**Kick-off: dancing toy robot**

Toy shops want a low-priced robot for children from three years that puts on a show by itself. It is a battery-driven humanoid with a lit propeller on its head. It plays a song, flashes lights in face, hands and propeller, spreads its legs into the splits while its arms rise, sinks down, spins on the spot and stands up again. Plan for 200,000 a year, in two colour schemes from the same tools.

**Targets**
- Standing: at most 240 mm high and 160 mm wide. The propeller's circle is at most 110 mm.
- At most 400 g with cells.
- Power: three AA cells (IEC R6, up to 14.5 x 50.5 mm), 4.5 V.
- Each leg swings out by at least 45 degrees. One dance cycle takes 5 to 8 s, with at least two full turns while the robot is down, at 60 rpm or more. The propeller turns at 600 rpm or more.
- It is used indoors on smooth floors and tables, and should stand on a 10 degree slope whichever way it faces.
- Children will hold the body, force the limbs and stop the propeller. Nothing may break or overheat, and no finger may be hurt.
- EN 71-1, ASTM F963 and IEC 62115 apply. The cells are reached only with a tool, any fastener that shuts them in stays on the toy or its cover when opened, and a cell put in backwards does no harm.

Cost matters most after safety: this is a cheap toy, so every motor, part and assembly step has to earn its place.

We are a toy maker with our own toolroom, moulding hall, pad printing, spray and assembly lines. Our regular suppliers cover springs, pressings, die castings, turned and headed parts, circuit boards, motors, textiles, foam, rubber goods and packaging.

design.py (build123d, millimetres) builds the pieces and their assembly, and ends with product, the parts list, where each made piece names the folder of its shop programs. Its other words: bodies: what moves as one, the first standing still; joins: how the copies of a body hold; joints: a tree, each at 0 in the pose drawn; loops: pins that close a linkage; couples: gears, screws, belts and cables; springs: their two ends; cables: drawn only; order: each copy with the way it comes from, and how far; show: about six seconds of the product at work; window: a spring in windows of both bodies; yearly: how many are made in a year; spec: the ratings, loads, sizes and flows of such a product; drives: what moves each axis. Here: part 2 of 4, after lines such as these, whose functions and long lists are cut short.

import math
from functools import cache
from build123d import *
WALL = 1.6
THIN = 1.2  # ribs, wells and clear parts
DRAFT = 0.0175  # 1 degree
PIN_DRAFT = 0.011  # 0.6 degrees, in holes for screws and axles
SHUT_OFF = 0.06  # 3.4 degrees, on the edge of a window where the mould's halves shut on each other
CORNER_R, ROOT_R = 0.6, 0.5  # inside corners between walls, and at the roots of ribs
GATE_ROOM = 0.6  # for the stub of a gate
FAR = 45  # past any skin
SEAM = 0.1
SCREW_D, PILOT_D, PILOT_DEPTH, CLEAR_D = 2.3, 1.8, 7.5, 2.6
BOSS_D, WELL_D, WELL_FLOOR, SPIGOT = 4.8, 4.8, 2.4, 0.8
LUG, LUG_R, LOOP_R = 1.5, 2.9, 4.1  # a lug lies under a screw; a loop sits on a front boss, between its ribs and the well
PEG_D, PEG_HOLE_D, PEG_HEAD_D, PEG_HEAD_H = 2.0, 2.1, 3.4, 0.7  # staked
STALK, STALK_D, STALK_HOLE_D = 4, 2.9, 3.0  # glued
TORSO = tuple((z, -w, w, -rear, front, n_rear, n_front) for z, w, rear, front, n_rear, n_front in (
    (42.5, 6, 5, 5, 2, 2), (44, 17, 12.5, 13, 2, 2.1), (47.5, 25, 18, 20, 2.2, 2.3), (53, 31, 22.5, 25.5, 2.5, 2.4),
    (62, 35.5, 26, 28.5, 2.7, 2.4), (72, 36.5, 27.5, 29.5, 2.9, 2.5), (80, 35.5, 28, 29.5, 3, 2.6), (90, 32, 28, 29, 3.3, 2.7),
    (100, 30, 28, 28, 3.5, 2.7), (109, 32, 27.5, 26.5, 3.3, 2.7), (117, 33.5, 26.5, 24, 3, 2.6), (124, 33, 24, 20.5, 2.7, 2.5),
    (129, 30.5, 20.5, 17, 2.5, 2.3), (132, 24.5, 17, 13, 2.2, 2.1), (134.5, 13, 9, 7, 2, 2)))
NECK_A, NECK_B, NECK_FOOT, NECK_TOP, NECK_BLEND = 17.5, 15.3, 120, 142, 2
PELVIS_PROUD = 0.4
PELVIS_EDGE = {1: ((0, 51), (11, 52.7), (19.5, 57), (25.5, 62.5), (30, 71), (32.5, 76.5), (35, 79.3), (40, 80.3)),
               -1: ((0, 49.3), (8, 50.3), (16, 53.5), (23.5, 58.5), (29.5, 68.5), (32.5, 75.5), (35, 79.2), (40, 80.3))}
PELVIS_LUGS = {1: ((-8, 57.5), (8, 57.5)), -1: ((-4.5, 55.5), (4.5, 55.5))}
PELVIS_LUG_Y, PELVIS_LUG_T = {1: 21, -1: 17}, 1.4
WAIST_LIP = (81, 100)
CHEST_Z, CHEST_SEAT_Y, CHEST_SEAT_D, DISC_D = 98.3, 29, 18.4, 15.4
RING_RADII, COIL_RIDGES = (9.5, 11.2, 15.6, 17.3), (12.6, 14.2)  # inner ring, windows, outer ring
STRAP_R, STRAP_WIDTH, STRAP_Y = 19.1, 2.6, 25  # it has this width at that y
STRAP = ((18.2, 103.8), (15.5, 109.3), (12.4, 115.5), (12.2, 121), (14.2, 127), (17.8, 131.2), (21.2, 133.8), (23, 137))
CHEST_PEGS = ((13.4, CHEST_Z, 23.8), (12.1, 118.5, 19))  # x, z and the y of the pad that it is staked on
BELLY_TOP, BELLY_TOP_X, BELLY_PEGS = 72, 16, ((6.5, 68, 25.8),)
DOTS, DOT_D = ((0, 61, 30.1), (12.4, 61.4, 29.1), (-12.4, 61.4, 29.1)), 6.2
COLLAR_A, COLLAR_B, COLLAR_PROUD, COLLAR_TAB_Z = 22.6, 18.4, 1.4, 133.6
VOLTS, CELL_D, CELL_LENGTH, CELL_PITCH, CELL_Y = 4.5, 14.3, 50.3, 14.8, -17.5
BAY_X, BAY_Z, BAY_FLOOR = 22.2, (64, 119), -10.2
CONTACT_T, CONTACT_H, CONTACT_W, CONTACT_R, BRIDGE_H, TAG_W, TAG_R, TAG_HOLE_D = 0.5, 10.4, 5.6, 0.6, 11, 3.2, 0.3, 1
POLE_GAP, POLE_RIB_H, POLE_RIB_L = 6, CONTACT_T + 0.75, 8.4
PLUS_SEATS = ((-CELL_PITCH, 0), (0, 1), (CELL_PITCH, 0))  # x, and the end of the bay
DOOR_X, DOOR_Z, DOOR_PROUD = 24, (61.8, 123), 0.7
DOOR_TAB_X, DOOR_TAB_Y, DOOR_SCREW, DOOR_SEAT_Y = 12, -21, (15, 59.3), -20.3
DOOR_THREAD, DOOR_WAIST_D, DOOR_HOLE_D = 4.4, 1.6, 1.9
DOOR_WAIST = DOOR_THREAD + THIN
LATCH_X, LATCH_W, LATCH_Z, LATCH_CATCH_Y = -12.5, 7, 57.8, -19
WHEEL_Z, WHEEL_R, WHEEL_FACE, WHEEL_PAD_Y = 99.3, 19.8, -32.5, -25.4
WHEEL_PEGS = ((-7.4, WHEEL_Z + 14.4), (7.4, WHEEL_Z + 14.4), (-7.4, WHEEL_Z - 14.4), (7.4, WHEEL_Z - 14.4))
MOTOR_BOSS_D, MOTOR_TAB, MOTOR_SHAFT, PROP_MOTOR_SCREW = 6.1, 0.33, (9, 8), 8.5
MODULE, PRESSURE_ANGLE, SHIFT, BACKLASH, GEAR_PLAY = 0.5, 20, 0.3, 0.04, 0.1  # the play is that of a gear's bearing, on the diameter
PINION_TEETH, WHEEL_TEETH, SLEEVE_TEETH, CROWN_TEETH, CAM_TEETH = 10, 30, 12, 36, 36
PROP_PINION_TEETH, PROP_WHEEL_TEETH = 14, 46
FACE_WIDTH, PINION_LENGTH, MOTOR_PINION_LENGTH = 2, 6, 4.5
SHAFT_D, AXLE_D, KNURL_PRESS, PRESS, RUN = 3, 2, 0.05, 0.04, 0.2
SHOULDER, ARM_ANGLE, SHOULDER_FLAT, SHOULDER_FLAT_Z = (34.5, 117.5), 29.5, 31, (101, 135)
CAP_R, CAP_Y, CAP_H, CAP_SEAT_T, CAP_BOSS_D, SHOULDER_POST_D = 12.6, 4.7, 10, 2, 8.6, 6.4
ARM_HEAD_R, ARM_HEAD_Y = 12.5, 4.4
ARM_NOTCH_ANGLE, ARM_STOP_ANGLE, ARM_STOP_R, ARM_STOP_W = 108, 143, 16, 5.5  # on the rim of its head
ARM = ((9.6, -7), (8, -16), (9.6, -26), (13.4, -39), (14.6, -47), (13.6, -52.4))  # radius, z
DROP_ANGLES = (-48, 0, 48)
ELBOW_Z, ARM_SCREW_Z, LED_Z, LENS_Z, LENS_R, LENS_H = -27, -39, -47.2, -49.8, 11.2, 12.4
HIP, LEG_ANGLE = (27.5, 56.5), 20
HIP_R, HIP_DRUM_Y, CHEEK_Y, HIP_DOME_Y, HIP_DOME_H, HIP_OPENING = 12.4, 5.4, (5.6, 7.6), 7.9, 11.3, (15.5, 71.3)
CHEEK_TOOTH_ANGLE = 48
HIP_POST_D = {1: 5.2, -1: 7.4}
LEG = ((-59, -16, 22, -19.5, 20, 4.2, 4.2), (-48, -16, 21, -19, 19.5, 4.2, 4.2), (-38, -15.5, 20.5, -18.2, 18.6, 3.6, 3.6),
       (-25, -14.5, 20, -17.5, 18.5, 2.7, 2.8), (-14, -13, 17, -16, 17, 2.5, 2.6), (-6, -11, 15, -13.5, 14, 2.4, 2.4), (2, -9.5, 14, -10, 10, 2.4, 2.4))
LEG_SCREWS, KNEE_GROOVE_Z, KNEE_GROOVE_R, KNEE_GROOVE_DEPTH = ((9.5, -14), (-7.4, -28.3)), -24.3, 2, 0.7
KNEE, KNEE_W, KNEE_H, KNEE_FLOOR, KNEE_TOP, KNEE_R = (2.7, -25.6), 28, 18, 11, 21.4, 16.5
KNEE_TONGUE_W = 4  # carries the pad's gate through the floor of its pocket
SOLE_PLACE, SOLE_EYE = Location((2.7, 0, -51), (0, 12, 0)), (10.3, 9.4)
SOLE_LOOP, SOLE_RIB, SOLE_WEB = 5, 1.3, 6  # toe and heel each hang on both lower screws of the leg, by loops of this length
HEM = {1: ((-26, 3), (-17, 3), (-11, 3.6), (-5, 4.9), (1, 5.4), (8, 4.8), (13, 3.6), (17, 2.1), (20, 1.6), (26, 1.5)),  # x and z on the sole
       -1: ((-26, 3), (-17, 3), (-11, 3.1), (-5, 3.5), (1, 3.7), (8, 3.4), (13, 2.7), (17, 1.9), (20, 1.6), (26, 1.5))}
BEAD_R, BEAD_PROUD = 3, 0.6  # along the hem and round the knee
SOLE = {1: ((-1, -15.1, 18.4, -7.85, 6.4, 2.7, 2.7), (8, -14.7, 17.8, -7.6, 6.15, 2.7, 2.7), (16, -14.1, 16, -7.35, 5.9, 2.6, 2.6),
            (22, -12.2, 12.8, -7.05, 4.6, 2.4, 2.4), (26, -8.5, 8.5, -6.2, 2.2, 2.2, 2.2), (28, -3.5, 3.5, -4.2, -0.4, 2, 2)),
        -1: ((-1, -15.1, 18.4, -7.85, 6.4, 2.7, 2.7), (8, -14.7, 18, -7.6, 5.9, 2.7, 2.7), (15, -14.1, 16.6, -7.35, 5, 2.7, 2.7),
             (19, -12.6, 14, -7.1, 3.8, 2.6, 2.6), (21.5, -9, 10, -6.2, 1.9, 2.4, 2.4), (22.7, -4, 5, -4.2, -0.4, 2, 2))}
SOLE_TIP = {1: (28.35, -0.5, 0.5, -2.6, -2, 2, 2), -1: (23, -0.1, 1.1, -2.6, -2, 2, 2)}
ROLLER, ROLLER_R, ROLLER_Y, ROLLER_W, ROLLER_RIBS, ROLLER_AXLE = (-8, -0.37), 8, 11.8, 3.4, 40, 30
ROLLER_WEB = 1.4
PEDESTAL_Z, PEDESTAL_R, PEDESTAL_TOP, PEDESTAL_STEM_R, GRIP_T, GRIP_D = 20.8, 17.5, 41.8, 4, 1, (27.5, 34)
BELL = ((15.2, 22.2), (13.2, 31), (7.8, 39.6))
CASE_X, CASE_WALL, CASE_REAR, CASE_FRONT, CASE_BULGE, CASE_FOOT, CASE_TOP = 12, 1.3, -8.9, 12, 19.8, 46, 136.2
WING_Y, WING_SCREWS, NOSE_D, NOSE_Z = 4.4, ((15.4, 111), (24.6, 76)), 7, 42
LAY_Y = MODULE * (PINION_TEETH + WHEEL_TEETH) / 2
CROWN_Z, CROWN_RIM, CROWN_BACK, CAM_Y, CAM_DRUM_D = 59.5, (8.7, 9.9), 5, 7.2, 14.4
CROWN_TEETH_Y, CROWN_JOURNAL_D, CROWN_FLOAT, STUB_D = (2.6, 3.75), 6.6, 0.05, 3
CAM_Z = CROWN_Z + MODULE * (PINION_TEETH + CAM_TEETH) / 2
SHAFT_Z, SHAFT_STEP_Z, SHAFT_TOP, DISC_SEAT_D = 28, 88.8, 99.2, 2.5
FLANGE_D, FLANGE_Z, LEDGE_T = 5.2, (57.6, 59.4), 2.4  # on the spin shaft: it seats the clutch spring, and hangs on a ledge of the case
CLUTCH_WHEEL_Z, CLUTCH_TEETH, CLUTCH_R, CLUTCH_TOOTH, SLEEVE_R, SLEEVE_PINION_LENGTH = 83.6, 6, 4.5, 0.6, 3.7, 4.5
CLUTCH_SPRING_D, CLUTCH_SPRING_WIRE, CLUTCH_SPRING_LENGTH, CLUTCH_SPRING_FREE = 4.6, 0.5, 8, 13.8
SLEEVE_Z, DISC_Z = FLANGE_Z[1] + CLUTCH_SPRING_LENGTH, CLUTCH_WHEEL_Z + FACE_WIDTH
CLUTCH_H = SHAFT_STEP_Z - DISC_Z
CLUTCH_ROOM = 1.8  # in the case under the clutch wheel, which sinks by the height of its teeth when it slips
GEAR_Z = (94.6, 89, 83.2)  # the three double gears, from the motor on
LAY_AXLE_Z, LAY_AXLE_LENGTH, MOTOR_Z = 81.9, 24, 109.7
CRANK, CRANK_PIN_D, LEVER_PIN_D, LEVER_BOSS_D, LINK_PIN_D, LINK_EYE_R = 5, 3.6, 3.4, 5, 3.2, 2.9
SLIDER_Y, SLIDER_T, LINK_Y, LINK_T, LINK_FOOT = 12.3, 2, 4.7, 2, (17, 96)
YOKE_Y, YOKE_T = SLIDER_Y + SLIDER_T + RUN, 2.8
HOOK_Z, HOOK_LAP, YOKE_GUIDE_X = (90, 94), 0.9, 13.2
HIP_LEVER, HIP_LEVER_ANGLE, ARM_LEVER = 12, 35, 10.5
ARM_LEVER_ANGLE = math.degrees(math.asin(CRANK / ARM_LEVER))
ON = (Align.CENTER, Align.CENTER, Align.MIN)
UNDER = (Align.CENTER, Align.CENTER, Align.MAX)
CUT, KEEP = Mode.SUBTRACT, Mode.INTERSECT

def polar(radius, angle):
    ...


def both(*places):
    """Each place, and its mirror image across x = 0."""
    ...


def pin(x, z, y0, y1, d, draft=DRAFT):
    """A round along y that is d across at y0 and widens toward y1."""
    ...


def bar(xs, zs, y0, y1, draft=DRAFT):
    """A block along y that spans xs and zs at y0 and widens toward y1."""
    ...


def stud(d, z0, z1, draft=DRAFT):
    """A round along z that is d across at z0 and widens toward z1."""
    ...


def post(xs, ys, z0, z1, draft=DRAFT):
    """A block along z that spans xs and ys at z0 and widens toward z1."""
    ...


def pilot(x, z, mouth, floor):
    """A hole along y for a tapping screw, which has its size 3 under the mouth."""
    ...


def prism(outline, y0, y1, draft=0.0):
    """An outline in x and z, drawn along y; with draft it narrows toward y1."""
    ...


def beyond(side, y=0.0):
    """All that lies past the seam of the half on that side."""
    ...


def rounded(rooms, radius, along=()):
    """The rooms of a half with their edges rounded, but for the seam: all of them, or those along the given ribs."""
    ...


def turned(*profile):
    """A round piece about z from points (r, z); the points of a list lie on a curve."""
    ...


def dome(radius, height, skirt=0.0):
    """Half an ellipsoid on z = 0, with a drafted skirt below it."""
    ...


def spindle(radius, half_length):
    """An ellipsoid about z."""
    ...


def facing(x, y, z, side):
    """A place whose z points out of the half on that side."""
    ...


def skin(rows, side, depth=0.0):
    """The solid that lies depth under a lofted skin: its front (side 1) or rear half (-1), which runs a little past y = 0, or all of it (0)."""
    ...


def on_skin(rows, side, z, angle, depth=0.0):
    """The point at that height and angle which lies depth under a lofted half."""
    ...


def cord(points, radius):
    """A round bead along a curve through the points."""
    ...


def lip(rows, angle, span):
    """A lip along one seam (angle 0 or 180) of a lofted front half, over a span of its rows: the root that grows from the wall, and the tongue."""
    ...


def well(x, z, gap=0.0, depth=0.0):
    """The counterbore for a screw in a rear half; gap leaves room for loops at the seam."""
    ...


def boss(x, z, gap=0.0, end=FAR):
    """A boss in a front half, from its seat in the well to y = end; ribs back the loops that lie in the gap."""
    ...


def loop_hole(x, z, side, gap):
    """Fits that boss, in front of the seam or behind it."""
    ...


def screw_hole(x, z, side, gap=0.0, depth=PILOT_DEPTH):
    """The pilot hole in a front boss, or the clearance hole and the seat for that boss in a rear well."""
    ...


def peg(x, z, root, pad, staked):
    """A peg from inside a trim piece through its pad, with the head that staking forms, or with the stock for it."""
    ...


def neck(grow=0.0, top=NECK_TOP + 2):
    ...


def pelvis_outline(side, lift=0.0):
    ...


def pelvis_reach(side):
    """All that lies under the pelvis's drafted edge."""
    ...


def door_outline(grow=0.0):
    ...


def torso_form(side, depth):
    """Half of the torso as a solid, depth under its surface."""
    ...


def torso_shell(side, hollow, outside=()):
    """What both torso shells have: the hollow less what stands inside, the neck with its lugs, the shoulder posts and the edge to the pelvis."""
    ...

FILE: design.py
def make_torso_front():
    pegs, (roots, tongues) = both(*CHEST_PEGS, *BELLY_PEGS), zip(*(lip(TORSO, angle, WAIST_LIP) for angle in (0, 180)))
    ribs = [*(bar((x - THIN / 2, x + THIN / 2), (74, 94), YOKE_Y + YOKE_T + RUN, FAR) for x, in both((YOKE_GUIDE_X,))),  # guide the yoke
            *(bar((x - THIN / 2, x + THIN / 2), (104.5, 116), LINK_Y + LINK_T + 0.3, FAR, PIN_DRAFT) for x, in both((21.3,)))]  # keep the links on their pins
    hollow = torso_form(1, WALL).cut(*ribs).solid()
    hollow = hollow.fillet(ROOT_R, [edge for edge in hollow.edges().filter_by(GeomType.BSPLINE) if any(rib.distance_to(edge @ 0.5) < SEAM for rib in ribs)])
    inside = [*roots, *(pin(x, z, WING_Y, FAR, BOSS_D) for x, z in both(*WING_SCREWS)),  # carry the gearbox
              *(pin(x, z, y, FAR, PEG_HEAD_D + 1) for x, z, y in pegs), pin(0, CHEST_Z, CHEST_SEAT_Y - 4.5, FAR, 5.4)]
    outside = [pin(0, CHEST_Z, CHEST_SEAT_Y, 20, CHEST_SEAT_D), *(pin(x, z, y, 20, DOT_D) for x, z, y in DOTS)]
    with BuildPart() as shell:
        add([torso_shell(1, hollow.cut(*inside), outside), *tongues])
        add([pin(x, z, y - 1, FAR, PEG_HOLE_D - 2 * DRAFT) for x, z, y in pegs], mode=CUT)
        add(pin(0, CHEST_Z, CHEST_SEAT_Y - STALK - 1, FAR, STALK_HOLE_D - 2 * DRAFT), mode=CUT)
        add([pilot(x, z, WING_Y, WING_Y + 14) for x, z in both(*WING_SCREWS)], mode=CUT)
    return shell.part


def door_tab_ways():
    """Under the top edge of the door's recess."""
    return [bar((x - 3, x + 3), (DOOR_Z[1] - 2.5, DOOR_Z[1] + 2.6), DOOR_TAB_Y - SEAM, -14) for x, in both((DOOR_TAB_X,))]


def make_torso_rear():
    (z0, z1), floor = BAY_Z, DOOR_SEAT_Y + DOOR_WAIST - THIN + DOOR_THREAD + 0.9
    with BuildPart() as shell:
        add(torso_shell(-1, torso_form(-1, WALL).cut(pin(*DOOR_SCREW, floor + 1, -FAR, BOSS_D))))
        for x, in both((CELL_PITCH / 2,)):
            add(bar((x - 0.5, x + 0.5), (z0 + 3, z1 - 3), BAY_FLOOR - 4, BAY_FLOOR + 0.5))  # between the cells
            fillet([edge for edge in shell.edges(Select.LAST) if abs(edge.center().Y - BAY_FLOOR) < SEAM and abs(edge.center().X - x) < 1], ROOT_R)
        for x, end in PLUS_SEATS:
            span = (BAY_Z[end] - (1 - 2 * end) * 0.6, BAY_Z[end] + (1 - 2 * end) * (POLE_RIB_H - 0.1))
            add([bar((x + way * (POLE_GAP / 2 + 0.1), x + way * (POLE_GAP / 2 + 0.1 + THIN)), span, BAY_FLOOR - POLE_RIB_L, BAY_FLOOR + 0.5, PIN_DRAFT) for way in (1, -1)])
        for z, way in ((z0, 1), (z1, -1)):  # slots for the contacts' tags, and square seats for their shoulders
            with Locations((0, 0, 0), *both((CELL_PITCH, 0, 0))):
                add(bar((-TAG_W / 2 - SEAM, TAG_W / 2 + SEAM), (z, z + way * (CONTACT_T + RUN)), BAY_FLOOR - 0.5, BAY_FLOOR + 3, 0), mode=CUT)
                add(bar((-POLE_GAP / 2, POLE_GAP / 2), (z, z + way * 2 * CORNER_R), BAY_FLOOR, BAY_FLOOR - 2 * CORNER_R, 0), mode=CUT)
        add([bar((x - 3, x + 3), (DOOR_Z[1] - 2.5, DOOR_Z[1] + 0.2), DOOR_TAB_Y, -FAR, 0) for x, in both((DOOR_TAB_X,))], mode=CUT)
        add(door_tab_ways(), mode=CUT)
        add(bar((LATCH_X - LATCH_W / 2 - 0.3, LATCH_X + LATCH_W / 2 + 0.3), (LATCH_Z - 0.1, DOOR_Z[0] + 0.7), -12, -FAR, 0), mode=CUT)
        mouth = DOOR_SEAT_Y + DOOR_WAIST - THIN
        add([pilot(*DOOR_SCREW, mouth, floor), pin(*DOOR_SCREW, mouth, DOOR_SEAT_Y - 1, CLEAR_D - 0.1)], mode=CUT)
        add(bar((-2.6, 2.6), (COLLAR_TAB_Z - 0.65, COLLAR_TAB_Z + 0.65), -10, -NECK_B - 0.5, 0), mode=CUT)
    return shell.part


def pelvis_ways(side):
    """For the legs and for the gearbox's nose."""
    return [*(bar((hand * HIP_OPENING[0], hand * 80), (20, HIP_OPENING[1]), side * HIP_DOME_Y, -side, SHUT_OFF) for hand in (1, -1)),
            Pos(0, 0, NOSE_Z - 2) * Solid.make_cylinder(NOSE_D / 2 + 0.1, 6)]


@cache
def pelvis_form(side, depth):
    with BuildPart() as form:
        add(skin(TORSO, side, depth - PELVIS_PROUD))
        for x, z in both(HIP):
            add(facing(x, side * HIP_DOME_Y, z, side) * dome(HIP_R - depth, HIP_DOME_H - depth, 3))
        if side < 0:
            add([pin(x, z, depth - WELL_FLOOR, -FAR, WELL_D + depth) for x, z in both(HIP)], mode=CUT)
    return form.part


def make_pelvis(side):
    lug_y, posts = side * PELVIS_LUG_Y[side], [pin(x, z, 0, side * FAR, HIP_POST_D[side]) for x, z in both(HIP)]
    with BuildPart() as pelvis:
        add(pelvis_form(side, 0))
        add(beyond(side), mode=CUT)
        add(pelvis_form(side, WALL).cut(*posts, *(bar((x - LUG_R, x + LUG_R), (40, z), lug_y - side * PELVIS_LUG_T, side * FAR) for x, z in PELVIS_LUGS[side])), mode=CUT)
        add(pelvis_reach(side), mode=KEEP)
        add(pelvis_ways(side), mode=CUT)
        for x, z in PELVIS_LUGS[side]:  # screwed to the torso shell from inside
            add([bar((x - LUG_R, x + LUG_R), (z - 6.7, z), lug_y - side * PELVIS_LUG_T, lug_y), pin(x, z, lug_y - side * PELVIS_LUG_T, lug_y, 2 * LUG_R - 0.2)])
            add(pin(x, z, lug_y - 3, lug_y + 3, CLEAR_D, 0), mode=CUT)
        for x, z in both(HIP):  # the leg turns on these posts
            add(pin(x, z, 0, side * HIP_DOME_Y, HIP_POST_D[side]))
            if side > 0:
                add(pin(x, z, -SPIGOT, 0, BOSS_D))
            else:
                add(well(x, z), mode=CUT)
            add(screw_hole(x, z, side, depth=13), mode=CUT)
    return pelvis.part


def make_pelvis_front():
    return make_pelvis(1)


def make_pelvis_rear():
    return make_pelvis(-1)


def strap_outline(y):
    """Down from one shoulder, round the ring and up to the other."""
    half = [(polar(STRAP_R, a)[0], CHEST_Z + polar(STRAP_R, a)[1]) for a in range(-90, 1, 15)] + list(STRAP)
    path = [Vector(-x, y, z) for x, z in half[:0:-1]] + [Vector(x, y, z) for x, z in half]
    width = STRAP_WIDTH + 2 * DRAFT * (STRAP_Y - y)
    across = [(path[min(k + 1, len(path) - 1)] - path[max(k - 1, 0)]).normalized().cross(Vector(0, width / 2, 0)) for k in range(len(path))]
    edges = [Edge.make_spline([p + n * way for p, n in zip(path, across)], parameters=list(range(len(path)))) for way in (1, -1)]
    return Wire([*edges, *(Edge.make_line(edges[0] @ end, edges[1] @ end) for end in (0, 1))])


def chest_ring_blank():
    """The ring and its straps, before they are fitted to the chest."""
    inner, window_in, window_out, outer = RING_RADII
    with BuildSketch() as rings:
        with Locations((0, CHEST_Z)):
            for radius, mode in ((outer, Mode.ADD), (window_out, CUT), (window_in, Mode.ADD), (inner, CUT)):
                Circle(radius, mode=mode)
    with BuildSketch() as coils:
        with Locations((0, CHEST_Z)):
            with PolarLocations((window_in + window_out) / 2, 6):
                Trapezoid(9.2, window_out - window_in + 1.6, 75, rotation=90)
    with BuildSketch() as ridges:
        with Locations((0, CHEST_Z)):
            for radius in COIL_RIDGES[::-1]:
                Circle(radius + 0.35)
                Circle(radius - 0.35, mode=CUT)
        add(offset(coils.sketch, -0.3, mode=Mode.PRIVATE), mode=KEEP)
    with BuildSketch() as groove:  # its floor joins the ring to the strap
        with Locations((0, CHEST_Z)):
            Circle(outer + 1)
            Circle(outer - 0.4, mode=CUT)
        with Locations((0, STRAP[0][1])):
            Rectangle(60, 30, align=(Align.CENTER, Align.MIN), mode=CUT)
    with BuildPart() as blank:
        add(Solid.make_loft([strap_outline(SEAM), strap_outline(35)], ruled=True) & skin(TORSO, 1, -1.8))
        for outline, proud in ((rings.sketch + ridges.sketch, 1.5), (coils.sketch + groove.sketch, 1.15)):
            add(prism(outline, SEAM, FAR) & skin(TORSO, 1, -proud))
    return blank.part


def trim_pegs(places, staked):
    return [peg(x, z, FAR, y, staked) for x, z, y in both(*places)]


def make_chest_ring(staked=True):
    with BuildPart() as ring:
        add(chest_ring_blank())
        add(skin(TORSO, 1, -SEAM / 2).cut(*trim_pegs(CHEST_PEGS, staked)), mode=CUT)
    return ring.part


def belly_plate_blank():
    corner_x, corner_z = PELVIS_EDGE[1][3]
    with BuildSketch() as outline:
        Polygon((BELLY_TOP_X, BELLY_TOP), (-BELLY_TOP_X, BELLY_TOP), (-corner_x - 2, corner_z - 2), (0, 35), (corner_x + 2, corner_z - 2), align=None)
        fillet(outline.vertices().group_by(Axis.Y)[-1], 5)
        add(pelvis_outline(1, 2 * SEAM), mode=CUT)
        with Locations(*((x, z) for x, z, y in DOTS)):
            Circle(DOT_D / 2 + 0.15, mode=CUT)
    return prism(outline.sketch, 12, FAR) & skin(TORSO, 1, -1.15)


def make_belly_plate(staked=True):
    with BuildPart() as plate:
        add(belly_plate_blank())
        add(skin(TORSO, 1, -SEAM / 2).cut(*trim_pegs(BELLY_PEGS, staked)), mode=CUT)
    return plate.part


def make_chest_disc():
    r = DISC_D / 2
    with BuildPart() as disc:
        add(turned((0, -STALK), (STALK_D / 2, -STALK), (STALK_D / 2 + DRAFT * STALK, 0), (r, 0), (r - 0.1, 1.1), (r - 2.3, 1.4), [(r - 2.4, 1.2), (r / 3, 1.65), (0, 1.8)]))
        with Locations((0, 0, 1.9)):
            with PolarLocations(r - 1, 12):
                Box(2.4, 0.5, 2, mode=CUT)  # ticks round the rim
    return disc.part


def collar_blank():
    with BuildPart() as blank:
        with BuildSketch(Plane.XY.offset(NECK_FOOT)):
            Ellipse(COLLAR_A, COLLAR_B)
        extrude(amount=20)
        add(skin(TORSO, -1, -COLLAR_PROUD), mode=KEEP)
        add(beyond(-1), mode=CUT)
    return blank.part


def collar_seat():
    return skin(TORSO, -1, -SEAM / 2).fuse(neck(SEAM))


def collar_tab():
    return bar((-2.5, 2.5), (COLLAR_TAB_Z - 0.6, COLLAR_TAB_Z + 0.6), -NECK_B + 2.2, -NECK_B - 0.6, 0)  # into the neck


def make_collar():
    with BuildPart() as collar:
        add(collar_blank())
        add(collar_seat(), mode=CUT)
        add(collar_tab())
    return collar.part


def latch():
    """A hairpin spring with a barb that catches under the torso's edge."""
    z0, z1, y = LATCH_Z, DOOR_Z[0] + 0.5, LATCH_CATCH_Y
    with BuildPart() as clip:
        with BuildSketch(Plane.YZ.offset(LATCH_X)):
            with BuildLine():
                Polyline((-14.5, z1 - 0.15), (-25.6, z1), (-25.6, z1 - 1.1), (-14.5, z1 - 1.25))
                ThreePointArc((-14.5, z1 - 1.25), (-13.5, (z0 + z1) / 2), (-14.5, z0 + 1.25))
                Polyline((-14.5, z0 + 1.25), (-25, z0 + 1.1), (-25, z0 + 0.1), (y + SEAM, z0), (y + SEAM, z0 - 0.5), (y + 0.6, z0 - 0.5), (y + 2.6, z0 + 0.1), (-14.5, z0 + 0.15))
                ThreePointArc((-14.5, z0 + 0.15), (-12.4, (z0 + z1) / 2), (-14.5, z1 - 0.15))
            make_face()
        extrude(amount=LATCH_W / 2, both=True)
    return clip.part


@cache
def door_form(depth):
    with BuildPart() as form:
        add([skin(TORSO, -1, depth - DOOR_PROUD), pin(0, WHEEL_Z, WHEEL_FACE + 1.5 + depth, -20, 13.2 - 2 * depth)])
    return form.part


def door_tab_roots(z0, z1):
    """The blocks under the door's top edge that carry its tabs."""
    return [bar((x - 2.6, x + 2.6), (z0, z1), DOOR_TAB_Y + THIN, -FAR, SHUT_OFF) for x, in both((DOOR_TAB_X,))]


def make_battery_door():
    with BuildSketch() as outline:
        add(door_outline())
        with Locations(DOOR_SCREW):
            Circle(3.4)
    inside = [pin(*DOOR_SCREW, DOOR_SEAT_Y, -FAR, 6.5), *(pin(x, z, WHEEL_PAD_Y, -FAR, PEG_HEAD_D + 0.8) for x, z in WHEEL_PEGS),
              *door_tab_roots(DOOR_Z[1] - 2.1, DOOR_Z[1] + 1)]
    with BuildPart() as door:
        add(door_form(0))
        add(prism(outline.sketch, -12, -FAR), mode=KEEP)
        add(door_form(2 * DOOR_PROUD).cut(*inside), mode=CUT)
        add([bar((x - 2.6, x + 2.6), (DOOR_Z[1] - 1, DOOR_Z[1] + 1.8), DOOR_TAB_Y + THIN, DOOR_TAB_Y, 0) for x, in both((DOOR_TAB_X,))])
        add(bar((-FAR, FAR), (DOOR_Z[1], NECK_TOP), DOOR_TAB_Y, -FAR), mode=CUT)  # draft of the top edge
        add(latch())
        with Locations(facing(0, WHEEL_FACE + 1.5, WHEEL_Z, -1)):  # the white hub of the wheel
            add(turned((0, 0), (4.4, 0), (4.1, 0.5), (2.2, 0.5), [(2, 0.4), (1.1, 1), (0, 1.2)]))
            with Locations((4.7, 0, 0), (-4.7, 0, 0)):
                Cone(1.7, 1.2, 1, align=ON)
        add([pin(x, z, WHEEL_PAD_Y + 1, -FAR, PEG_HOLE_D - 2 * DRAFT) for x, z in WHEEL_PEGS], mode=CUT)
        add([pin(*DOOR_SCREW, DOOR_SEAT_Y - THIN, -FAR, WELL_D - 0.2), pin(*DOOR_SCREW, DOOR_SEAT_Y + 1, -FAR, DOOR_HOLE_D, 0)], mode=CUT)
    return door.part


def back_wheel_blank():
    """Two rings, four spokes and four knobs, with z = 0 on the ring's face."""
    r, deep = WHEEL_R, -10
    with BuildPart() as wheel:
        add(turned((12.9, deep), (r + 0.3, deep), [(r, -2.6), (r - 0.9, -0.7), (r - 2.8, 0)], (13.8, 0), (13.1, -0.7)))
        add(turned((6.8, deep), (10.2, deep), (10, -1.6), (9.3, -1), (7.5, -1), (7, -1.6)))
        with PolarLocations(0, 4, start_angle=45):
            add(back_wheel_spoke())
    return facing(0, WHEEL_FACE, WHEEL_Z, -1) * wheel.part


def back_wheel_spoke():
    axis = -5.6
    with BuildPart() as spoke:
        with BuildSketch(Plane.XY.offset(-10)):
            Polygon((8, -2), (13, -2.3), (18, -3.8), (18, 3.8), (13, 2.3), (8, 2), align=None)
        extrude(amount=10.5, taper=1)
        with Locations((15, 0, 0.5)):
            add(turned((0, 0), (1.7, 0), (1.5, 0.4), (1.1, 0.4), (0.9, 0.1), (0.6, 0.45), (0, 0.5)))  # rivet in its ring
        knob = Location((0, 0, axis), (0, 90, 0)) * turned((0, 18.5), (2.6, 18.5), (2.7, 20.6), (3.9, 21.3), (4, 25), (2.6, 25.8), (2.3, 27), (1.6, 28), (0.6, 28.5), (0, 28.5))
        add(knob)
        with Locations((25, 0, axis + 2.7), (25, 2.7, axis), (25, -2.7, axis)):  # nubs on its shoulder
            Sphere(1.1, rotation=(0, 70, 20))
        extrude(section(knob, Plane.XY.offset(axis), mode=Mode.PRIVATE), amount=10 + axis, dir=(0, 0, -1))
    return spoke.part


def back_wheel_hollow():
    with BuildPart() as hollow:
        add(turned((14.3, -12), (18.6, -12), (18.3, -2.6), (17, -1.5), (14.6, -1.5)))
        with Locations((0, 0, -12)):
            with PolarLocations(23.2, 4, start_angle=45):
                Cone(1.5, 1.2, 8.6, rotation=(0, 0, 70), align=ON)
            with PolarLocations(11, 4, start_angle=45):
                Cone(1, 0.8, 10, align=ON)
    return facing(0, WHEEL_FACE, WHEEL_Z, -1) * hollow.part


def back_wheel_seat():
    return skin(TORSO, -1, -DOOR_PROUD - SEAM / 2).fuse(back_wheel_hollow())


def make_back_wheel(staked=True):
    with BuildPart() as wheel:
        add(back_wheel_blank())
        add(back_wheel_seat(), mode=CUT)
        add([peg(x, z, WHEEL_FACE + 1, WHEEL_PAD_Y, staked) for x, z in WHEEL_PEGS])
    return wheel.part


# ---------------------------------------------------------------- arms

def cap_form(side, depth):
    with BuildPart() as form:
        add(facing(0, side * CAP_Y, 0, side) * dome(CAP_R - depth, CAP_H - depth, depth))
        add(bar((SHOULDER_FLAT - SHOULDER[0] + SEAM + depth * 0.7, -20), (-20, 20), -side * 2, side * 20), mode=CUT)
    return form.part


def cap_way(side):
    return bar((-5, 0), (-CAP_R + 2, CAP_R - 2), side * (CAP_Y + LUG), 0, 0)  # passes the torso's lug


def make_shoulder_cap(side):
    seat = side * (CAP_Y + LUG)
    with BuildPart() as cap:
        add(cap_form(side, 0))
        if side < 0:
            add(pin(0, 0, -CAP_Y - CAP_H + 0.3, seat, CAP_BOSS_D - 0.3))  # rim of the screw's well
        add(cap_form(side, WALL).cut(pin(0, 0, seat, side * 20, BOSS_D + 0.4 if side > 0 else WELL_D + 2)), mode=CUT)
        add(cap_way(side), mode=CUT)
        if side > 0:
            add(pilot(0, 0, seat, seat + 6.6), mode=CUT)
        else:
            add([pin(0, 0, seat - CAP_SEAT_T, -20, WELL_D - 0.2), pin(0, 0, 0, -20, CLEAR_D, 0)], mode=CUT)
    return cap.part


def make_shoulder_cap_front():
    return make_shoulder_cap(1)


def make_shoulder_cap_rear():
    return make_shoulder_cap(-1)


@cache
def arm_form(side, depth):
    """Half of an arm as a solid, depth under its surface."""
    (r0, z0), (r1, z1) = ARM[0], ARM[-1]
    wrist = (r1 - depth, z1 + depth)
    with BuildPart() as head:
        add(pin(0, 0, side * (ARM_HEAD_Y - depth), -side * 2, 2 * (ARM_HEAD_R - depth) - 0.2))
        fillet(head.edges().filter_by(GeomType.CIRCLE).sort_by(Axis.Y)[-(side > 0)], 1.9 - depth)
    with BuildPart() as form:
        add(Rot(0, 0, -90 * side) * turned((0, z0), [*((r - depth, z) for r, z in ARM[:-1]), wrist], (LENS_R - 3, wrist[1] - 1.6 + depth * 0.3), (0, wrist[1] - 1.6 + depth * 0.3)))
        add(pin(0, 0, side * (ARM_HEAD_Y - 0.1 - depth), side * 20, 2 * (CAP_R + 0.3 + depth)), mode=CUT)  # clears the cap
        add(head.part)
        if side < 0:
            add(well(0, ARM_SCREW_Z, 0, depth), mode=CUT)
    return form.part


def lens_key(grow=0.0, outward=0.0):
    """Clocks the lens, and takes its gate."""
    return Solid.make_box(2.4 + grow + outward, 2 + 2 * grow, 1.8 + grow, Plane((LENS_R - 1.6 - grow, -1 - grow, LENS_Z)))


def wrist_way():
    return Pos(0, 0, LENS_Z - 8.5) * Solid.make_cylinder(LENS_R + 0.1, 8)


def arm_half(side):
    inside = [pin(0, 0, 0, side * FAR, SHOULDER_POST_D + 3), bar((-20, 20), (LENS_Z + 0.25, LED_Z - 1), 0, side * FAR)]  # hub, and the rib for lens and LED
    elbow_r = ARM[2][0] + 0.25
    with BuildPart() as arm:
        add(arm_form(side, 0))
        with Locations((0, 0, ELBOW_Z)):
            Torus(elbow_r + 0.25, 0.5, mode=CUT)  # elbow line
        for a in DROP_ANGLES:  # teardrops round the cuff
            add(Rot(0, 0, side * 90 + a) * Location((11.5, 0, -46.2), (0, -3, 0)) * spindle(3.75, 7))
        add([beyond(side), *[well(0, ARM_SCREW_Z)] * (side < 0)], mode=CUT)
        add(arm_form(side, WALL).cut(*inside, *[pin(0, ARM_SCREW_Z, 0, FAR, BOSS_D)] * (side > 0)), mode=CUT)
        if side > 0:
            add(pin(0, ARM_SCREW_Z, -SPIGOT, 0, BOSS_D))
        add([screw_hole(0, ARM_SCREW_Z, side, depth=12), pin(0, 0, -side, side * 9, SHOULDER_POST_D + RUN + 0.1)], mode=CUT)
        add(wrist_way(), mode=CUT)
        with Locations((0, 0, LENS_Z - 0.5)):
            Cylinder(1.53, 4, align=ON, mode=CUT)  # 3 mm LED
        add([lens_key(SEAM, GATE_ROOM), Rot(0, 0, 180) * lens_key(SEAM, GATE_ROOM)], mode=CUT)
    return arm.part


def arm_lever(hand):
    """Where the link's pin stands on the arm."""
    x, z = polar(ARM_LEVER, 180 - ARM_LEVER_ANGLE - ARM_ANGLE)
    return hand * x, z

def on_rim(hand, angle):
    """About the shoulder, with x at that angle up from the arm's outer side."""
    return Rot(0, -(90 + hand * (angle - 90)), 0)


def wire_way(hand):
    return on_rim(hand, ARM_NOTCH_ANGLE) * bar((9, 14), (-2.5, 2.5), 2, -1)  # for the LED's wires


def make_arm_front(hand):
    x, z = arm_lever(hand)
    with BuildPart() as arm:
        add(arm_half(1))
        add(pin(x, z, LINK_Y + LINK_T + 1.3, ARM_HEAD_Y - 1.4, LINK_PIN_D - 0.15))
        add(on_rim(hand, ARM_STOP_ANGLE) * bar((ARM_HEAD_R - 1.2, ARM_STOP_R), (-ARM_STOP_W / 2, ARM_STOP_W / 2), 2.5, 0))  # meets the torso when the arm is forced up
        add(wire_way(hand), mode=CUT)
    return arm.part


def make_right_arm_front():
    return make_arm_front(1)


def make_left_arm_front():
    return make_arm_front(-1)


def make_arm_rear():
    return arm_half(-1)


def make_hand_lens():
    r, h = LENS_R, LENS_H
    with BuildPart() as lens:
        with Locations((0, 0, LENS_Z - h + r)):
            Cylinder(r, r, align=UNDER)
            for ring, (tilt, count) in enumerate(((0, 1), (24, 7), (48, 11), (71, 14))):  # facets
                for k in range(count):
                    with Locations(Rot(0, 0, 360 * (k + ring / 2) / count) * Rot(0, tilt, 0) * Pos(0, 0, -r + 0.45)):
                        Box(20, 20, 9, align=UNDER, mode=CUT)
        with Locations((0, 0, LENS_Z)):
            add(turned((0, 0), (r + 0.8, 0), (r + 0.8, -1), (r, -1.15), (r, r - h), (0, r - h)))  # flange behind the wrist
            with PolarLocations(7.3, 4, start_angle=45):
                add(turned((0, -2), (3.75, -2), [(3.3, 2.4 - h), (2.2, 0.5 - h), (0, -0.1 - h)]))  # fingers
            add(Rot(180, 0, 0) * dome(r - 1.9, h - 2.2, 1), mode=CUT)
            with PolarLocations(7.1, 4, start_angle=45):
                add(turned((0, 1), (2.2, 1), [(1.8, 2.8 - h), (1.2, 1.8 - h), (0, 1.5 - h)]), mode=CUT)
        add(lens_key())
    return lens.part


# ---------------------------------------------------------------- legs

def sole_skin(side, depth=0.0):
    lofted = Plane.XZ * skin(SOLE[side] + (SOLE_TIP[side],) * (not depth), 0, depth)
    return lofted.mirror(Plane.XZ) if side > 0 else lofted


def knee_outline(grow=0.0):
    with BuildSketch() as outline:
        radius = (KNEE_W ** 2 + KNEE_H ** 2) / (4 * KNEE_H)
        for way, mode in ((1, Mode.ADD), (-1, KEEP)):
            with Locations((0, way * (radius - KNEE_H / 2))):
                Circle(radius + grow, mode=mode)
    return outline.sketch


def knee_slot():
    """For the pad's tongue."""
    (x, z), reach = KNEE, KNEE_TONGUE_W / 2 + RUN
    return bar((x - reach, x + reach), (z - KNEE_H / 2 - SEAM, z - KNEE_H / 2 + WALL + RUN), KNEE_FLOOR, KNEE_FLOOR - 2 * WALL)


def leg_screws():
    """Each screw of the right leg, and the room that it leaves for the sole's loops."""
    eye = (SOLE_PLACE * Pos(SOLE_EYE[0], 0, SOLE_EYE[1])).position
    return [(*LEG_SCREWS[0], 0), (*LEG_SCREWS[1], SOLE_LOOP), (eye.X, eye.Z, SOLE_LOOP)]


def hip_socket(side, depth=0.0):
    return pin(0, 0, side * (CHEEK_Y[1] - depth * 1.25), side * FAR, 2 * (HIP_R + 1.3 + depth * THIN / WALL))


def hip_way(side):
    return pin(0, 0, side * CHEEK_Y[0], -side, 2 * HIP_R + 0.6, SHUT_OFF)


def thigh_way(side):
    """All that lies over the rim of the thigh."""
    return bar((-30, 30), (-1.2, 9), -side, side * 20, 0.12)


def cheek_tooth(y0, y1, draft=0):
    return Rot(0, -CHEEK_TOOTH_ANGLE, 0) * bar((HIP_R - 1, HIP_R + 1.2), (-1, 1), y0, y1, draft)


def sole_ways(side):
    """All that lies under the leg's hem, and room for the sole and its roller."""
    with BuildSketch() as outline:
        with BuildLine():
            Spline(*HEM[side])
            Polyline(HEM[side][-1], (HEM[side][-1][0], -20), (HEM[side][0][0], -20), HEM[side][0])
        make_face()
    under = Solid.make_loft([Pos(0, 0, -PIN_DRAFT * y) * (Plane.XZ.offset(-side * y) * outline.sketch.wire()) for y in (-2, 30)], ruled=True)
    roller = pin(*ROLLER, side * (ROLLER_Y + ROLLER_W + 0.4), side * (ROLLER_Y - 1), 2 * ROLLER_R + 0.8)
    return [SOLE_PLACE * way for way in (under, sole_skin(side, -1.5 * SEAM), roller)]


def hem_bead(side):
    edge = [(SOLE_PLACE * Pos(x, 0, z + 0.4)).position for x, z in HEM[side]]
    edge, points = Edge.make_spline(edge).positions([k / 200 for k in range(201)]), []
    for angle in range(-12, 193, 12):
        point = on_skin(LEG, side, SOLE_PLACE.position.Z, angle)
        for _ in range(3):  # settles on the hem
            point = on_skin(LEG, side, min(edge, key=lambda p: abs(p.X - point.X)).Z, angle)
        points.append(on_skin(LEG, side, point.Z, angle, BEAD_R - BEAD_PROUD))
    return cord(points, BEAD_R)


def knee_beads():
    """A lip above the pad and one below it, which sink away toward its corners."""
    arcs = []
    for way in (1, -1):
        points = []
        for angle in range(34, 147, 14):
            rise = math.cos(math.radians(angle - 90) * 1.5)
            points.append(on_skin(LEG, 1, KNEE[1] + way * (KNEE_H / 2 + 0.8) * (1 - ((angle - 90) / 58) ** 2), angle, BEAD_R + 0.5 - (BEAD_PROUD + 0.5) * rise))
        arcs.append(cord(points, BEAD_R))
    return arcs


@cache
def leg_form(side, depth):
    """Half of the right leg as a solid, depth under its surface."""
    groove = [on_skin(LEG, side, KNEE_GROOVE_Z, angle, KNEE_GROOVE_DEPTH - KNEE_GROOVE_R) for angle in range(-18, 199, 12)]
    with BuildPart() as form:
        add(skin(LEG, side, depth))
        if not depth:
            add([hem_bead(side), *knee_beads() * (side > 0)])
        add([hip_socket(side, depth), cord(groove, KNEE_GROOVE_R + depth * 0.85)], mode=CUT)
        if side > 0:
            add(Pos(KNEE[0], 0, KNEE[1]) * prism(knee_outline(0.3 + depth * THIN / WALL), 25, KNEE_FLOOR - depth, DRAFT), mode=CUT)
        else:
            add([well(x, z, gap, depth) for x, z, gap in leg_screws()], mode=CUT)
    return form.part


@cache
def leg_half(side):
    inside = [SOLE_PLACE * bar((-30, ROLLER[0] - ROLLER_R + 0.4), (0, HEM[side][0][1] + THIN), 0, side * FAR)]  # closes the gap to the sole
    if side > 0:
        inside += [*(boss(*screw) for screw in leg_screws()), pin(*KNEE, KNEE_FLOOR - STALK, FAR, 5.4), bar((-3, 9), (-16.2, -14), KNEE_FLOOR - WALL + 0.2, FAR)]
    with BuildPart() as leg:
        add(leg_form(side, 0))
        add(beyond(side), mode=CUT)
        add(leg_form(side, WALL).cut(*inside), mode=CUT)
        add([thigh_way(side), hip_way(side)], mode=CUT)
        for way in sole_ways(side):
            add(way, mode=CUT)
        add([pin(0, 0, side * CHEEK_Y[0], side * CHEEK_Y[1], 2 * HIP_R, 0), pin(0, 0, 0, side * CHEEK_Y[0], HIP_POST_D[side] + 3)])  # cheek and hub
        add(cheek_tooth(side * CHEEK_Y[0], side * CHEEK_Y[1]))
        add(pin(0, 0, -side, side * 9, HIP_POST_D[side] + RUN + 0.05), mode=CUT)
        if side > 0:
            add([boss(*screw, end=0) for screw in leg_screws()])
            add([pin(*KNEE, KNEE_FLOOR - STALK - 1, FAR, STALK_HOLE_D - 2 * DRAFT), knee_slot()], mode=CUT)
            add(pin(*polar(HIP_LEVER, 180 - HIP_LEVER_ANGLE - LEG_ANGLE), 0, 9, LEVER_BOSS_D + 0.35, 0), mode=CUT)  # the hip piece's boss keys it
        add([screw_hole(x, z, side, gap, depth) for (x, z, gap), depth in zip(leg_screws(), (12, 15, 16))], mode=CUT)
    return leg.part


def mirrored(right):
    with BuildPart() as left:
        add(right.mirror(Plane.YZ))
    return left.part


def make_right_leg_front():
    return leg_half(1)


def make_right_leg_rear():
    return leg_half(-1)


def make_left_leg_front():
    return mirrored(leg_half(1))


def make_left_leg_rear():
    return mirrored(leg_half(-1))


def make_hip_piece():
    y = HIP_DRUM_Y
    with BuildPart() as room:
        add(pin(0, 0, WALL - y, y + 1, 2 * (HIP_R - WALL) - 0.3))
        add(pin(HIP_LEVER, 0, y + 2, -y, LEVER_BOSS_D), mode=CUT)
        fillet(room.edges() - room.faces().sort_by(Axis.Y)[-1].edges(), WALL / 2)
    with BuildPart() as hip:
        add([pin(0, 0, -y, y, 2 * HIP_R - 0.3), pin(HIP_LEVER, 0, -y, y, LEVER_BOSS_D)])
        add(room.part, mode=CUT)
        add(pin(HIP_LEVER, 0, SLIDER_Y - 0.5, y, LEVER_BOSS_D - 0.2))
        add(pin(HIP_LEVER, 0, SLIDER_Y + SLIDER_T + 0.5, SLIDER_Y - 0.5, LEVER_PIN_D - 0.05))  # runs in the slider's fork
        chamfer(hip.edges().sort_by(Axis.Y)[-1], 0.4)
        add([pin(0, 0, -y - 1, 0, HIP_POST_D[-1] + 3.3, 0), pin(HIP_LEVER, 0, y - 2, -y - 1, 2)], mode=CUT)
    return hip.part


def knee_tongue_way(depth=WALL - SEAM):
    """Beside the pad's lower rim and this deep into it, down to the end of the stalk."""
    reach = KNEE_TONGUE_W / 2 - SHUT_OFF * STALK
    return bar((-reach, reach), (-FAR, depth - KNEE_H / 2 - SHUT_OFF * STALK), KNEE_FLOOR - STALK, KNEE_FLOOR, SHUT_OFF)


def make_knee_pad():
    with BuildPart() as room:
        add(prism(knee_outline(-WALL), KNEE_FLOOR - 1, 25, DRAFT))
        add(Location((0, KNEE_TOP - KNEE_R, 0)) * Solid.make_sphere(KNEE_R - WALL).rotate(Axis.Z, -90), mode=KEEP)
        add(pin(0, 0, KNEE_FLOOR - 2, 25, 3.7), mode=CUT)
        fillet(room.faces().filter_by(GeomType.SPHERE).edges(), WALL / 2)
    with BuildPart() as pad:
        add(prism(knee_outline(), KNEE_FLOOR, 25, DRAFT))
        add(Location((0, KNEE_TOP - KNEE_R, 0)) * Solid.make_sphere(KNEE_R).rotate(Axis.Z, -90), mode=KEEP)
        add(room.part, mode=CUT)
        add(pin(0, 0, KNEE_FLOOR - STALK, KNEE_FLOOR, STALK_D))
        add(prism(knee_outline(), KNEE_FLOOR - STALK, KNEE_FLOOR) & knee_tongue_way())
    return pad.part


def roller_slot(side):
    return Solid.make_box(2 * ROLLER_R + 6, ROLLER_W + 2 * RUN, 2 * ROLLER_R + 6, Plane((ROLLER[0] - ROLLER_R - 5.6, side * (ROLLER_Y + ROLLER_W / 2) - ROLLER_W / 2 - RUN, ROLLER[1] - ROLLER_R - 5.6)))


def sole_loops():
    """Where the leg's two lower screws pass the sole."""
    points = [(SOLE_PLACE.inverse() * Pos(x, 0, z)).position for x, z, gap in leg_screws() if gap]
    return [(point.X, point.Z) for point in points]


def sole_strut(side, thick, draft):
    """A rib from the roller's axle up to the inner loop."""
    x, z = sole_loops()[0]
    lean = Location((ROLLER[0], 0, ROLLER[1]), (0, math.degrees(math.atan2(x - ROLLER[0], z - ROLLER[1])), 0))
    return lean * bar((-thick / 2, thick / 2), (0, math.dist(ROLLER, (x, z))), 0, side * 30, draft)


@cache
def sole_half(side):
    (x, z), ((_, top), (outer_x, outer_z)) = ROLLER, sole_loops()
    rib_x = outer_x - LOOP_R + 0.2
    ribs = [sole_strut(side, WALL, PIN_DRAFT), bar((rib_x, rib_x + SOLE_RIB), (-12, outer_z), 0, side * 30, PIN_DRAFT),
            pin(x, z, 0, side * 30, AXLE_D + 2 * THIN, PIN_DRAFT)]
    with BuildSketch(Plane.YZ) as gusset:
        Polygon(*[(side * y, h) for y, h in ((0, z), (ROLLER_Y, z), (ROLLER_Y, z + ROLLER_R + 0.8), (SOLE_LOOP, top - LOOP_R - 0.5), (SOLE_LOOP, top), (0, top))][::side], align=None)
    with BuildPart() as sole:
        add(sole_skin(side))
        add(sole_strut(side, WALL + 2 * SEAM, -PIN_DRAFT) & extrude(gusset.sketch, 30, both=True, mode=Mode.PRIVATE))
        add(bar((outer_x - SOLE_WEB / 2, outer_x + SOLE_WEB / 2), (0, outer_z), side * SOLE_LOOP, 0))  # under the outer loop
        add([pin(*at, side * SOLE_LOOP, 0, 2 * (LOOP_R - PIN_DRAFT * SOLE_LOOP), PIN_DRAFT) for at in sole_loops()])
        add([beyond(side), *rounded(sole_skin(side, WALL).cut(*ribs, beyond(side)).solids(), CORNER_R, ribs)], mode=CUT)
        add([roller_slot(side), pin(x, z, side * ROLLER_Y, -side, AXLE_D + 0.03, PIN_DRAFT), *(loop_hole(*at, side, SOLE_LOOP) for at in sole_loops())], mode=CUT)
    return sole.part


def make_right_toe():
    return sole_half(1)


def make_right_heel():
    return sole_half(-1)


def make_left_toe():
    return mirrored(sole_half(1))


def make_left_heel():
    return mirrored(sole_half(-1))


def make_roller():
    with BuildPart() as roller:
        with BuildSketch():
            Polygon(*(polar(ROLLER_R - 0.25 * (k % 3 == 2), 360 * k / (3 * ROLLER_RIBS)) for k in range(3 * ROLLER_RIBS)), align=None)  # knurled tread
            Circle((AXLE_D + GEAR_PLAY) / 2, mode=CUT)
        extrude(amount=ROLLER_W / 2, both=True)
        for way in (1, -1):
            add(turned((2.4, way * 2), (2.6, way * ROLLER_WEB / 2), (ROLLER_R - 1.8, way * ROLLER_WEB / 2), (ROLLER_R - 1.6, way * 2)), mode=CUT)
    return roller.part


# ---------------------------------------------------------------- pedestal and gearbox

def bell(depth):
    (r0, z0), (r1, z1), (r2, z2) = BELL
    return turned((0, z0 - 2), (r0 - depth + 0.2, z0 - 2), [(r0 - depth, z0), (r1 - depth, z1), (r2 - depth * 0.6, z2 - depth)], (0, z2 - depth))


def make_pedestal():
    flange_top = BELL[0][1]
    with BuildPart() as pedestal:
        add(bell(0))
        with BuildPart(mode=CUT):  # six pairs of grooves
            with PolarLocations(0, 6, start_angle=15):
                add([post((7, 17), (y - 0.35, y + 0.35), flange_top, PEDESTAL_TOP, PIN_DRAFT) for y in (1, -1)])
            add(bell(0.4), mode=CUT)
        add(turned((0, PEDESTAL_Z), (PEDESTAL_R, PEDESTAL_Z), (PEDESTAL_R - 0.1, flange_top - 0.3), (PEDESTAL_R - 0.5, flange_top), (0, flange_top)))
        add(turned((0, 38), (PEDESTAL_STEM_R + 0.05, 38), (PEDESTAL_STEM_R, PEDESTAL_TOP), (0, PEDESTAL_TOP)))
        add(bell(WALL).cut(turned((0, SHAFT_Z - 1.4), (3, SHAFT_Z - 1.4), (3.2, 40), (0, 40))), mode=CUT)  # hollow, with a boss for the shaft
        add([bore(SHAFT_D - PRESS, SHAFT_Z, PEDESTAL_TOP, 0), stud(SHAFT_D + RUN, SHAFT_Z + 8, PEDESTAL_TOP)], mode=CUT)
        with Locations((0, 0, PEDESTAL_Z)):
            Box(40, 40, 3, align=UNDER, mode=CUT)
    return pedestal.part


def make_grip_ring():
    with BuildPart() as ring:
        Cylinder(GRIP_D[1] / 2, GRIP_T, align=ON)
        Cylinder(GRIP_D[0] / 2, GRIP_T, align=ON, mode=CUT)
    return ring.part


def bore(d, z0, z1, lead=0.25):
    """A hole along z with a lead-in at the top, and at the bottom too if that is open."""
    r = d / 2
    return turned((0, z0), *([(r + lead, z0), (r, z0 + lead)] if lead else [(r, z0)]), (r, z1 - 0.25), (r + 0.25, z1), (0, z1))


def half_tooth(teeth, shift, radius):
    """Half the angle, in degrees, that an involute tooth spans at that radius."""
    pitch, pressure = MODULE * teeth / 2, math.radians(PRESSURE_ANGLE)
    at = math.acos(min(pitch * math.cos(pressure) / radius, 1))
    thickness = MODULE * (math.pi / 2 + 2 * shift * math.tan(pressure)) - BACKLASH
    return math.degrees(thickness / (2 * pitch) + math.tan(pressure) - pressure - math.tan(at) + at)


def gear(teeth, z0, z1):
    """Involute teeth from z0 to z1, one of them on +x; pinions are shifted outward and wheels inward."""
    shift = SHIFT if teeth < 17 else -SHIFT
    pitch = MODULE * teeth / 2
    root, tip = pitch - MODULE * (1.25 - shift), pitch + MODULE * (shift + (0.9 if shift > 0 else 1))
    foot = max(root, pitch * math.cos(math.radians(PRESSURE_ANGLE)))
    edges = []
    for k in range(teeth):
        spot = lambda r, way, k=k: (*polar(r, 360 * k / teeth + way * half_tooth(teeth, shift, r)), z0)
        for way in (-1, 1):
            edges.append(Edge.make_three_point_arc(spot(foot, way), spot((foot + tip) / 2, way), spot(tip, way)))
            if foot > root:
                edges.append(Edge.make_line(spot(root, way), spot(foot, way)))
        edges += [Edge.make_line(spot(tip, -1), spot(tip, 1)), Edge.make_line(spot(root, 1), spot(root, -1, k + 1))]
    return Solid.extrude(Face(Wire(edges)), (0, 0, z1 - z0))


def make_pinion(teeth, shaft):
    with BuildPart() as pinion:
        add(gear(teeth, 0, MOTOR_PINION_LENGTH))
        add(bore(shaft - KNURL_PRESS, 0, MOTOR_PINION_LENGTH), mode=CUT)
    return pinion.part


def make_motor_pinion():
    return make_pinion(PINION_TEETH, AXLE_D)


def make_propeller_pinion():
    return make_pinion(PROP_PINION_TEETH, AXLE_D)


def make_double_gear():
    top = PINION_LENGTH + FACE_WIDTH
    with BuildPart() as double:
        add([gear(PINION_TEETH, 0, PINION_LENGTH), gear(WHEEL_TEETH, PINION_LENGTH, top)])
        add([bore(AXLE_D + GEAR_PLAY, 0, top), turned((2.4, top), (2.6, top - 0.7), (5.4, top - 0.7), (5.6, top))], mode=CUT)
    return double.part


def ratchet(grow=0.0):
    """Radial teeth with flanks at 45 degrees, on z = 0."""
    with BuildPart() as teeth:
        for k in range(CLUTCH_TEETH):
            with BuildSketch(Plane.YZ.rotated((0, 0, 360 * k / CLUTCH_TEETH)).offset(2.6 - grow)):
                Trapezoid(2 * CLUTCH_TOOTH + 0.4 + grow, CLUTCH_TOOTH + grow, 45, align=(Align.CENTER, Align.MIN))
            extrude(amount=CLUTCH_R - 2.6 + 3 * grow)
    return teeth.part


def make_clutch_wheel():
    """The last wheel of the train, on a sleeve whose pinion drives the crown gear."""
    foot = SLEEVE_Z - CLUTCH_WHEEL_Z
    neck = foot + SLEEVE_PINION_LENGTH
    with BuildPart() as wheel:
        add([gear(WHEEL_TEETH, 0, FACE_WIDTH), stud(2 * SLEEVE_R, neck, 0, PIN_DRAFT), gear(SLEEVE_TEETH, foot, neck)])
        add(Pos(0, 0, FACE_WIDTH) * ratchet())
        add(bore(SHAFT_D + GEAR_PLAY, foot, FACE_WIDTH), mode=CUT)
    return wheel.part


def make_clutch_disc():
    with BuildPart() as disc:
        Cylinder(CLUTCH_R, CLUTCH_H, align=ON)
        add([ratchet(0.1), bore(DISC_SEAT_D - KNURL_PRESS, 0, CLUTCH_H)], mode=CUT)
    return disc.part


def coil(d, wire, length):
    with BuildPart() as spring:
        Cylinder(d / 2, length, align=ON)
        Cylinder(d / 2 - wire, length, align=ON, mode=CUT)
    return spring.part


def make_clutch_spring():
    return coil(CLUTCH_SPRING_D, CLUTCH_SPRING_WIRE, CLUTCH_SPRING_LENGTH)


def crown_tooth():
    """A face-gear tooth on +x that meets the sleeve's pinion, whose axis lies in z = 0."""
    sections, base = [], MODULE * SLEEVE_TEETH / 2 * math.cos(math.radians(PRESSURE_ANGLE))
    for radius in CROWN_RIM:
        rolling = radius * SLEEVE_TEETH / CROWN_TEETH
        half = math.pi * radius / CROWN_TEETH - rolling * math.radians(half_tooth(SLEEVE_TEETH, SHIFT, rolling)) - 1.5 * BACKLASH
        at = lambda z: half + (z - rolling) * math.tan(math.acos(base / rolling))
        tip, root = CROWN_TEETH_Y
        sections.append(Wire.make_polygon([(radius, -at(tip), tip), (radius, at(tip), tip), (radius, at(root), root), (radius, -at(root), root)]))
    return Solid.make_loft(sections, ruled=True)


def make_crown_gear():
    """It floats between the spin shaft's flange, at its nose, and the case's wall, at its thrust ring."""
    nose, thrust, teeth_root, wall = FLANGE_D / 2 + CROWN_FLOAT, CROWN_BACK + RUN - CROWN_FLOAT, CROWN_TEETH_Y[1], CASE_FRONT - CASE_WALL
    journal, end = CROWN_JOURNAL_D / 2, SLIDER_Y - GATE_ROOM
    with BuildPart() as crown:
        add(turned((0, nose), (2, nose), (2.1, teeth_root), (CROWN_RIM[1] + 0.1, teeth_root), (CROWN_RIM[1] + 0.1, CROWN_BACK - 0.2),
                   (journal + 1.7, CROWN_BACK - 0.2), (journal + 1.5, thrust), (journal, thrust), (journal, CAM_Y - 0.3), (0, CAM_Y - 0.3)))
        with PolarLocations(0, CROWN_TEETH, start_angle=180 / CROWN_TEETH):
            add(crown_tooth())
        add([gear(PINION_TEETH, CAM_Y - 0.3, wall - RUN), turned((0, wall - RUN), (STUB_D / 2, wall - RUN), (STUB_D / 2, end - 0.2), (STUB_D / 2 - 0.2, end), (0, end))])
        add(turned((0, nose), (1, nose), (0.9, CAM_Y + 0.5), (0, CAM_Y + 0.5)), mode=CUT)
    return crown.part


def make_crank_wheel():
    face, back = SLIDER_Y - RUN, CAM_Y + 3
    with BuildPart() as wheel:
        add(Rot(0, 0, 180 / CAM_TEETH) * gear(CAM_TEETH, CAM_Y, back))
        add(turned((0, back), (CAM_DRUM_D / 2, back), (CAM_DRUM_D / 2, face), (0, face)))
        add(turned((1.9, CAM_Y), (6.1, CAM_Y), (6, face - WALL), (2, face - WALL)), mode=CUT)
        add(turned((0, CROWN_BACK + RUN), (STUB_D / 2, CROWN_BACK + RUN), (STUB_D / 2, CAM_Y - 0.4), (1.9, CAM_Y - 0.4), (1.9, CAM_Y), (0, CAM_Y)))
        with Locations((CRANK, 0, face)):
            add(stud(CRANK_PIN_D - 0.05, YOKE_Y + YOKE_T + 0.4 - face, 0, PIN_DRAFT))
        chamfer(wheel.edges().sort_by(Axis.Z)[-1], 0.4)
    return wheel.part


def spin_shaft_profile():
    """Each press part has a diameter and a stop of its own: the pedestal bottoms on the lower end, the clutch disc on the step."""
    r, seat, tip, (low, high) = SHAFT_D / 2, DISC_SEAT_D / 2, AXLE_D / 2, FLANGE_Z
    return [(0, SHAFT_Z), (r - 0.3, SHAFT_Z), (r, SHAFT_Z + 0.3), (r, low), (FLANGE_D / 2, low), (FLANGE_D / 2, high), (r, high), (r, DISC_Z), (seat, DISC_Z),
            (seat, SHAFT_STEP_Z - 0.3), (tip, SHAFT_STEP_Z + 0.1), (tip, SHAFT_TOP - 0.3), (tip - 0.3, SHAFT_TOP), (0, SHAFT_TOP)]


def make_spin_shaft():
    return turned(*spin_shaft_profile())


def rod_profile(d, length):
    return [(0, 0), (d / 2 - 0.2, 0), (d / 2, 0.2), (d / 2, length - 0.2), (d / 2 - 0.2, length), (0, length)]


def case_outline(inset=0.0):
    shelf = CAM_Z + 9.5
    with BuildSketch() as outline:
        Polygon((CASE_REAR + inset * 0.9, CASE_FOOT + inset), (CASE_FRONT - inset, CASE_FOOT + inset), (CASE_FRONT - inset, shelf + inset), (CASE_BULGE - inset, shelf + inset),
                (CASE_BULGE - inset, 106.5 - inset), (13.8 - inset, MOTOR_Z - inset / 2), (13.8 - inset, 123 - inset / 2), (-CASE_REAR - inset * 0.9, 126 - inset / 2),
                (-CASE_REAR - inset * 0.9, CASE_TOP - inset), (CASE_REAR + inset * 0.9, CASE_TOP - inset), align=None)
    return outline.sketch


def round_up(side, x, z0, z1, d):
    return Solid.make_cylinder(d / 2, z1 - z0, Plane((x, 0, z0), x_dir=(0, -side, 0), z_dir=(0, 0, 1)))


def round_across(side, z, x0, x1, d):
    return Solid.make_cylinder(d / 2, x1 - x0, Plane((x0, 0, z), x_dir=(0, -side, 0), z_dir=(1, 0, 0)))


def case_ways(side):
    """The bearings of shaft, lay axle, motor, crown gear and crank wheel; windows for the wheels' tips and the motor's terminals."""
    return [round_up(side, 0, NOSE_Z - 1, FLANGE_Z[0], SHAFT_D + GEAR_PLAY), round_up(side, 0, GEAR_Z[1], SHAFT_TOP + 0.05, AXLE_D + GEAR_PLAY),
            round_up(side, LAY_Y, LAY_AXLE_Z, LAY_AXLE_Z + LAY_AXLE_LENGTH + 0.1, AXLE_D + 0.02), round_up(side, 0, MOTOR_Z - 2, CASE_TOP + 1, MOTOR_BOSS_D + 0.1),
            round_across(side, CROWN_Z, CROWN_BACK, CAM_Y, CROWN_JOURNAL_D + GEAR_PLAY), round_across(side, CROWN_Z, CAM_Y, CASE_FRONT + 1, STUB_D + GEAR_PLAY),
            round_across(side, CAM_Z, CROWN_BACK, CAM_Y, STUB_D + GEAR_PLAY), round_across(side, CAM_Z, CAM_Y, CASE_FRONT + 1, CAM_DRUM_D + GEAR_PLAY),
            *(bar((CASE_REAR - 1, -7), (z - under, z + FACE_WIDTH + 0.5), side * 2.9, -side, SHUT_OFF) for z, under in ((CLUTCH_WHEEL_Z, CLUTCH_ROOM), (GEAR_Z[1] + PINION_LENGTH, 0.8))),
            bar((-1.6, 1.6), (CASE_TOP - 2, CASE_TOP + 1), side * 8, -side, SHUT_OFF)]
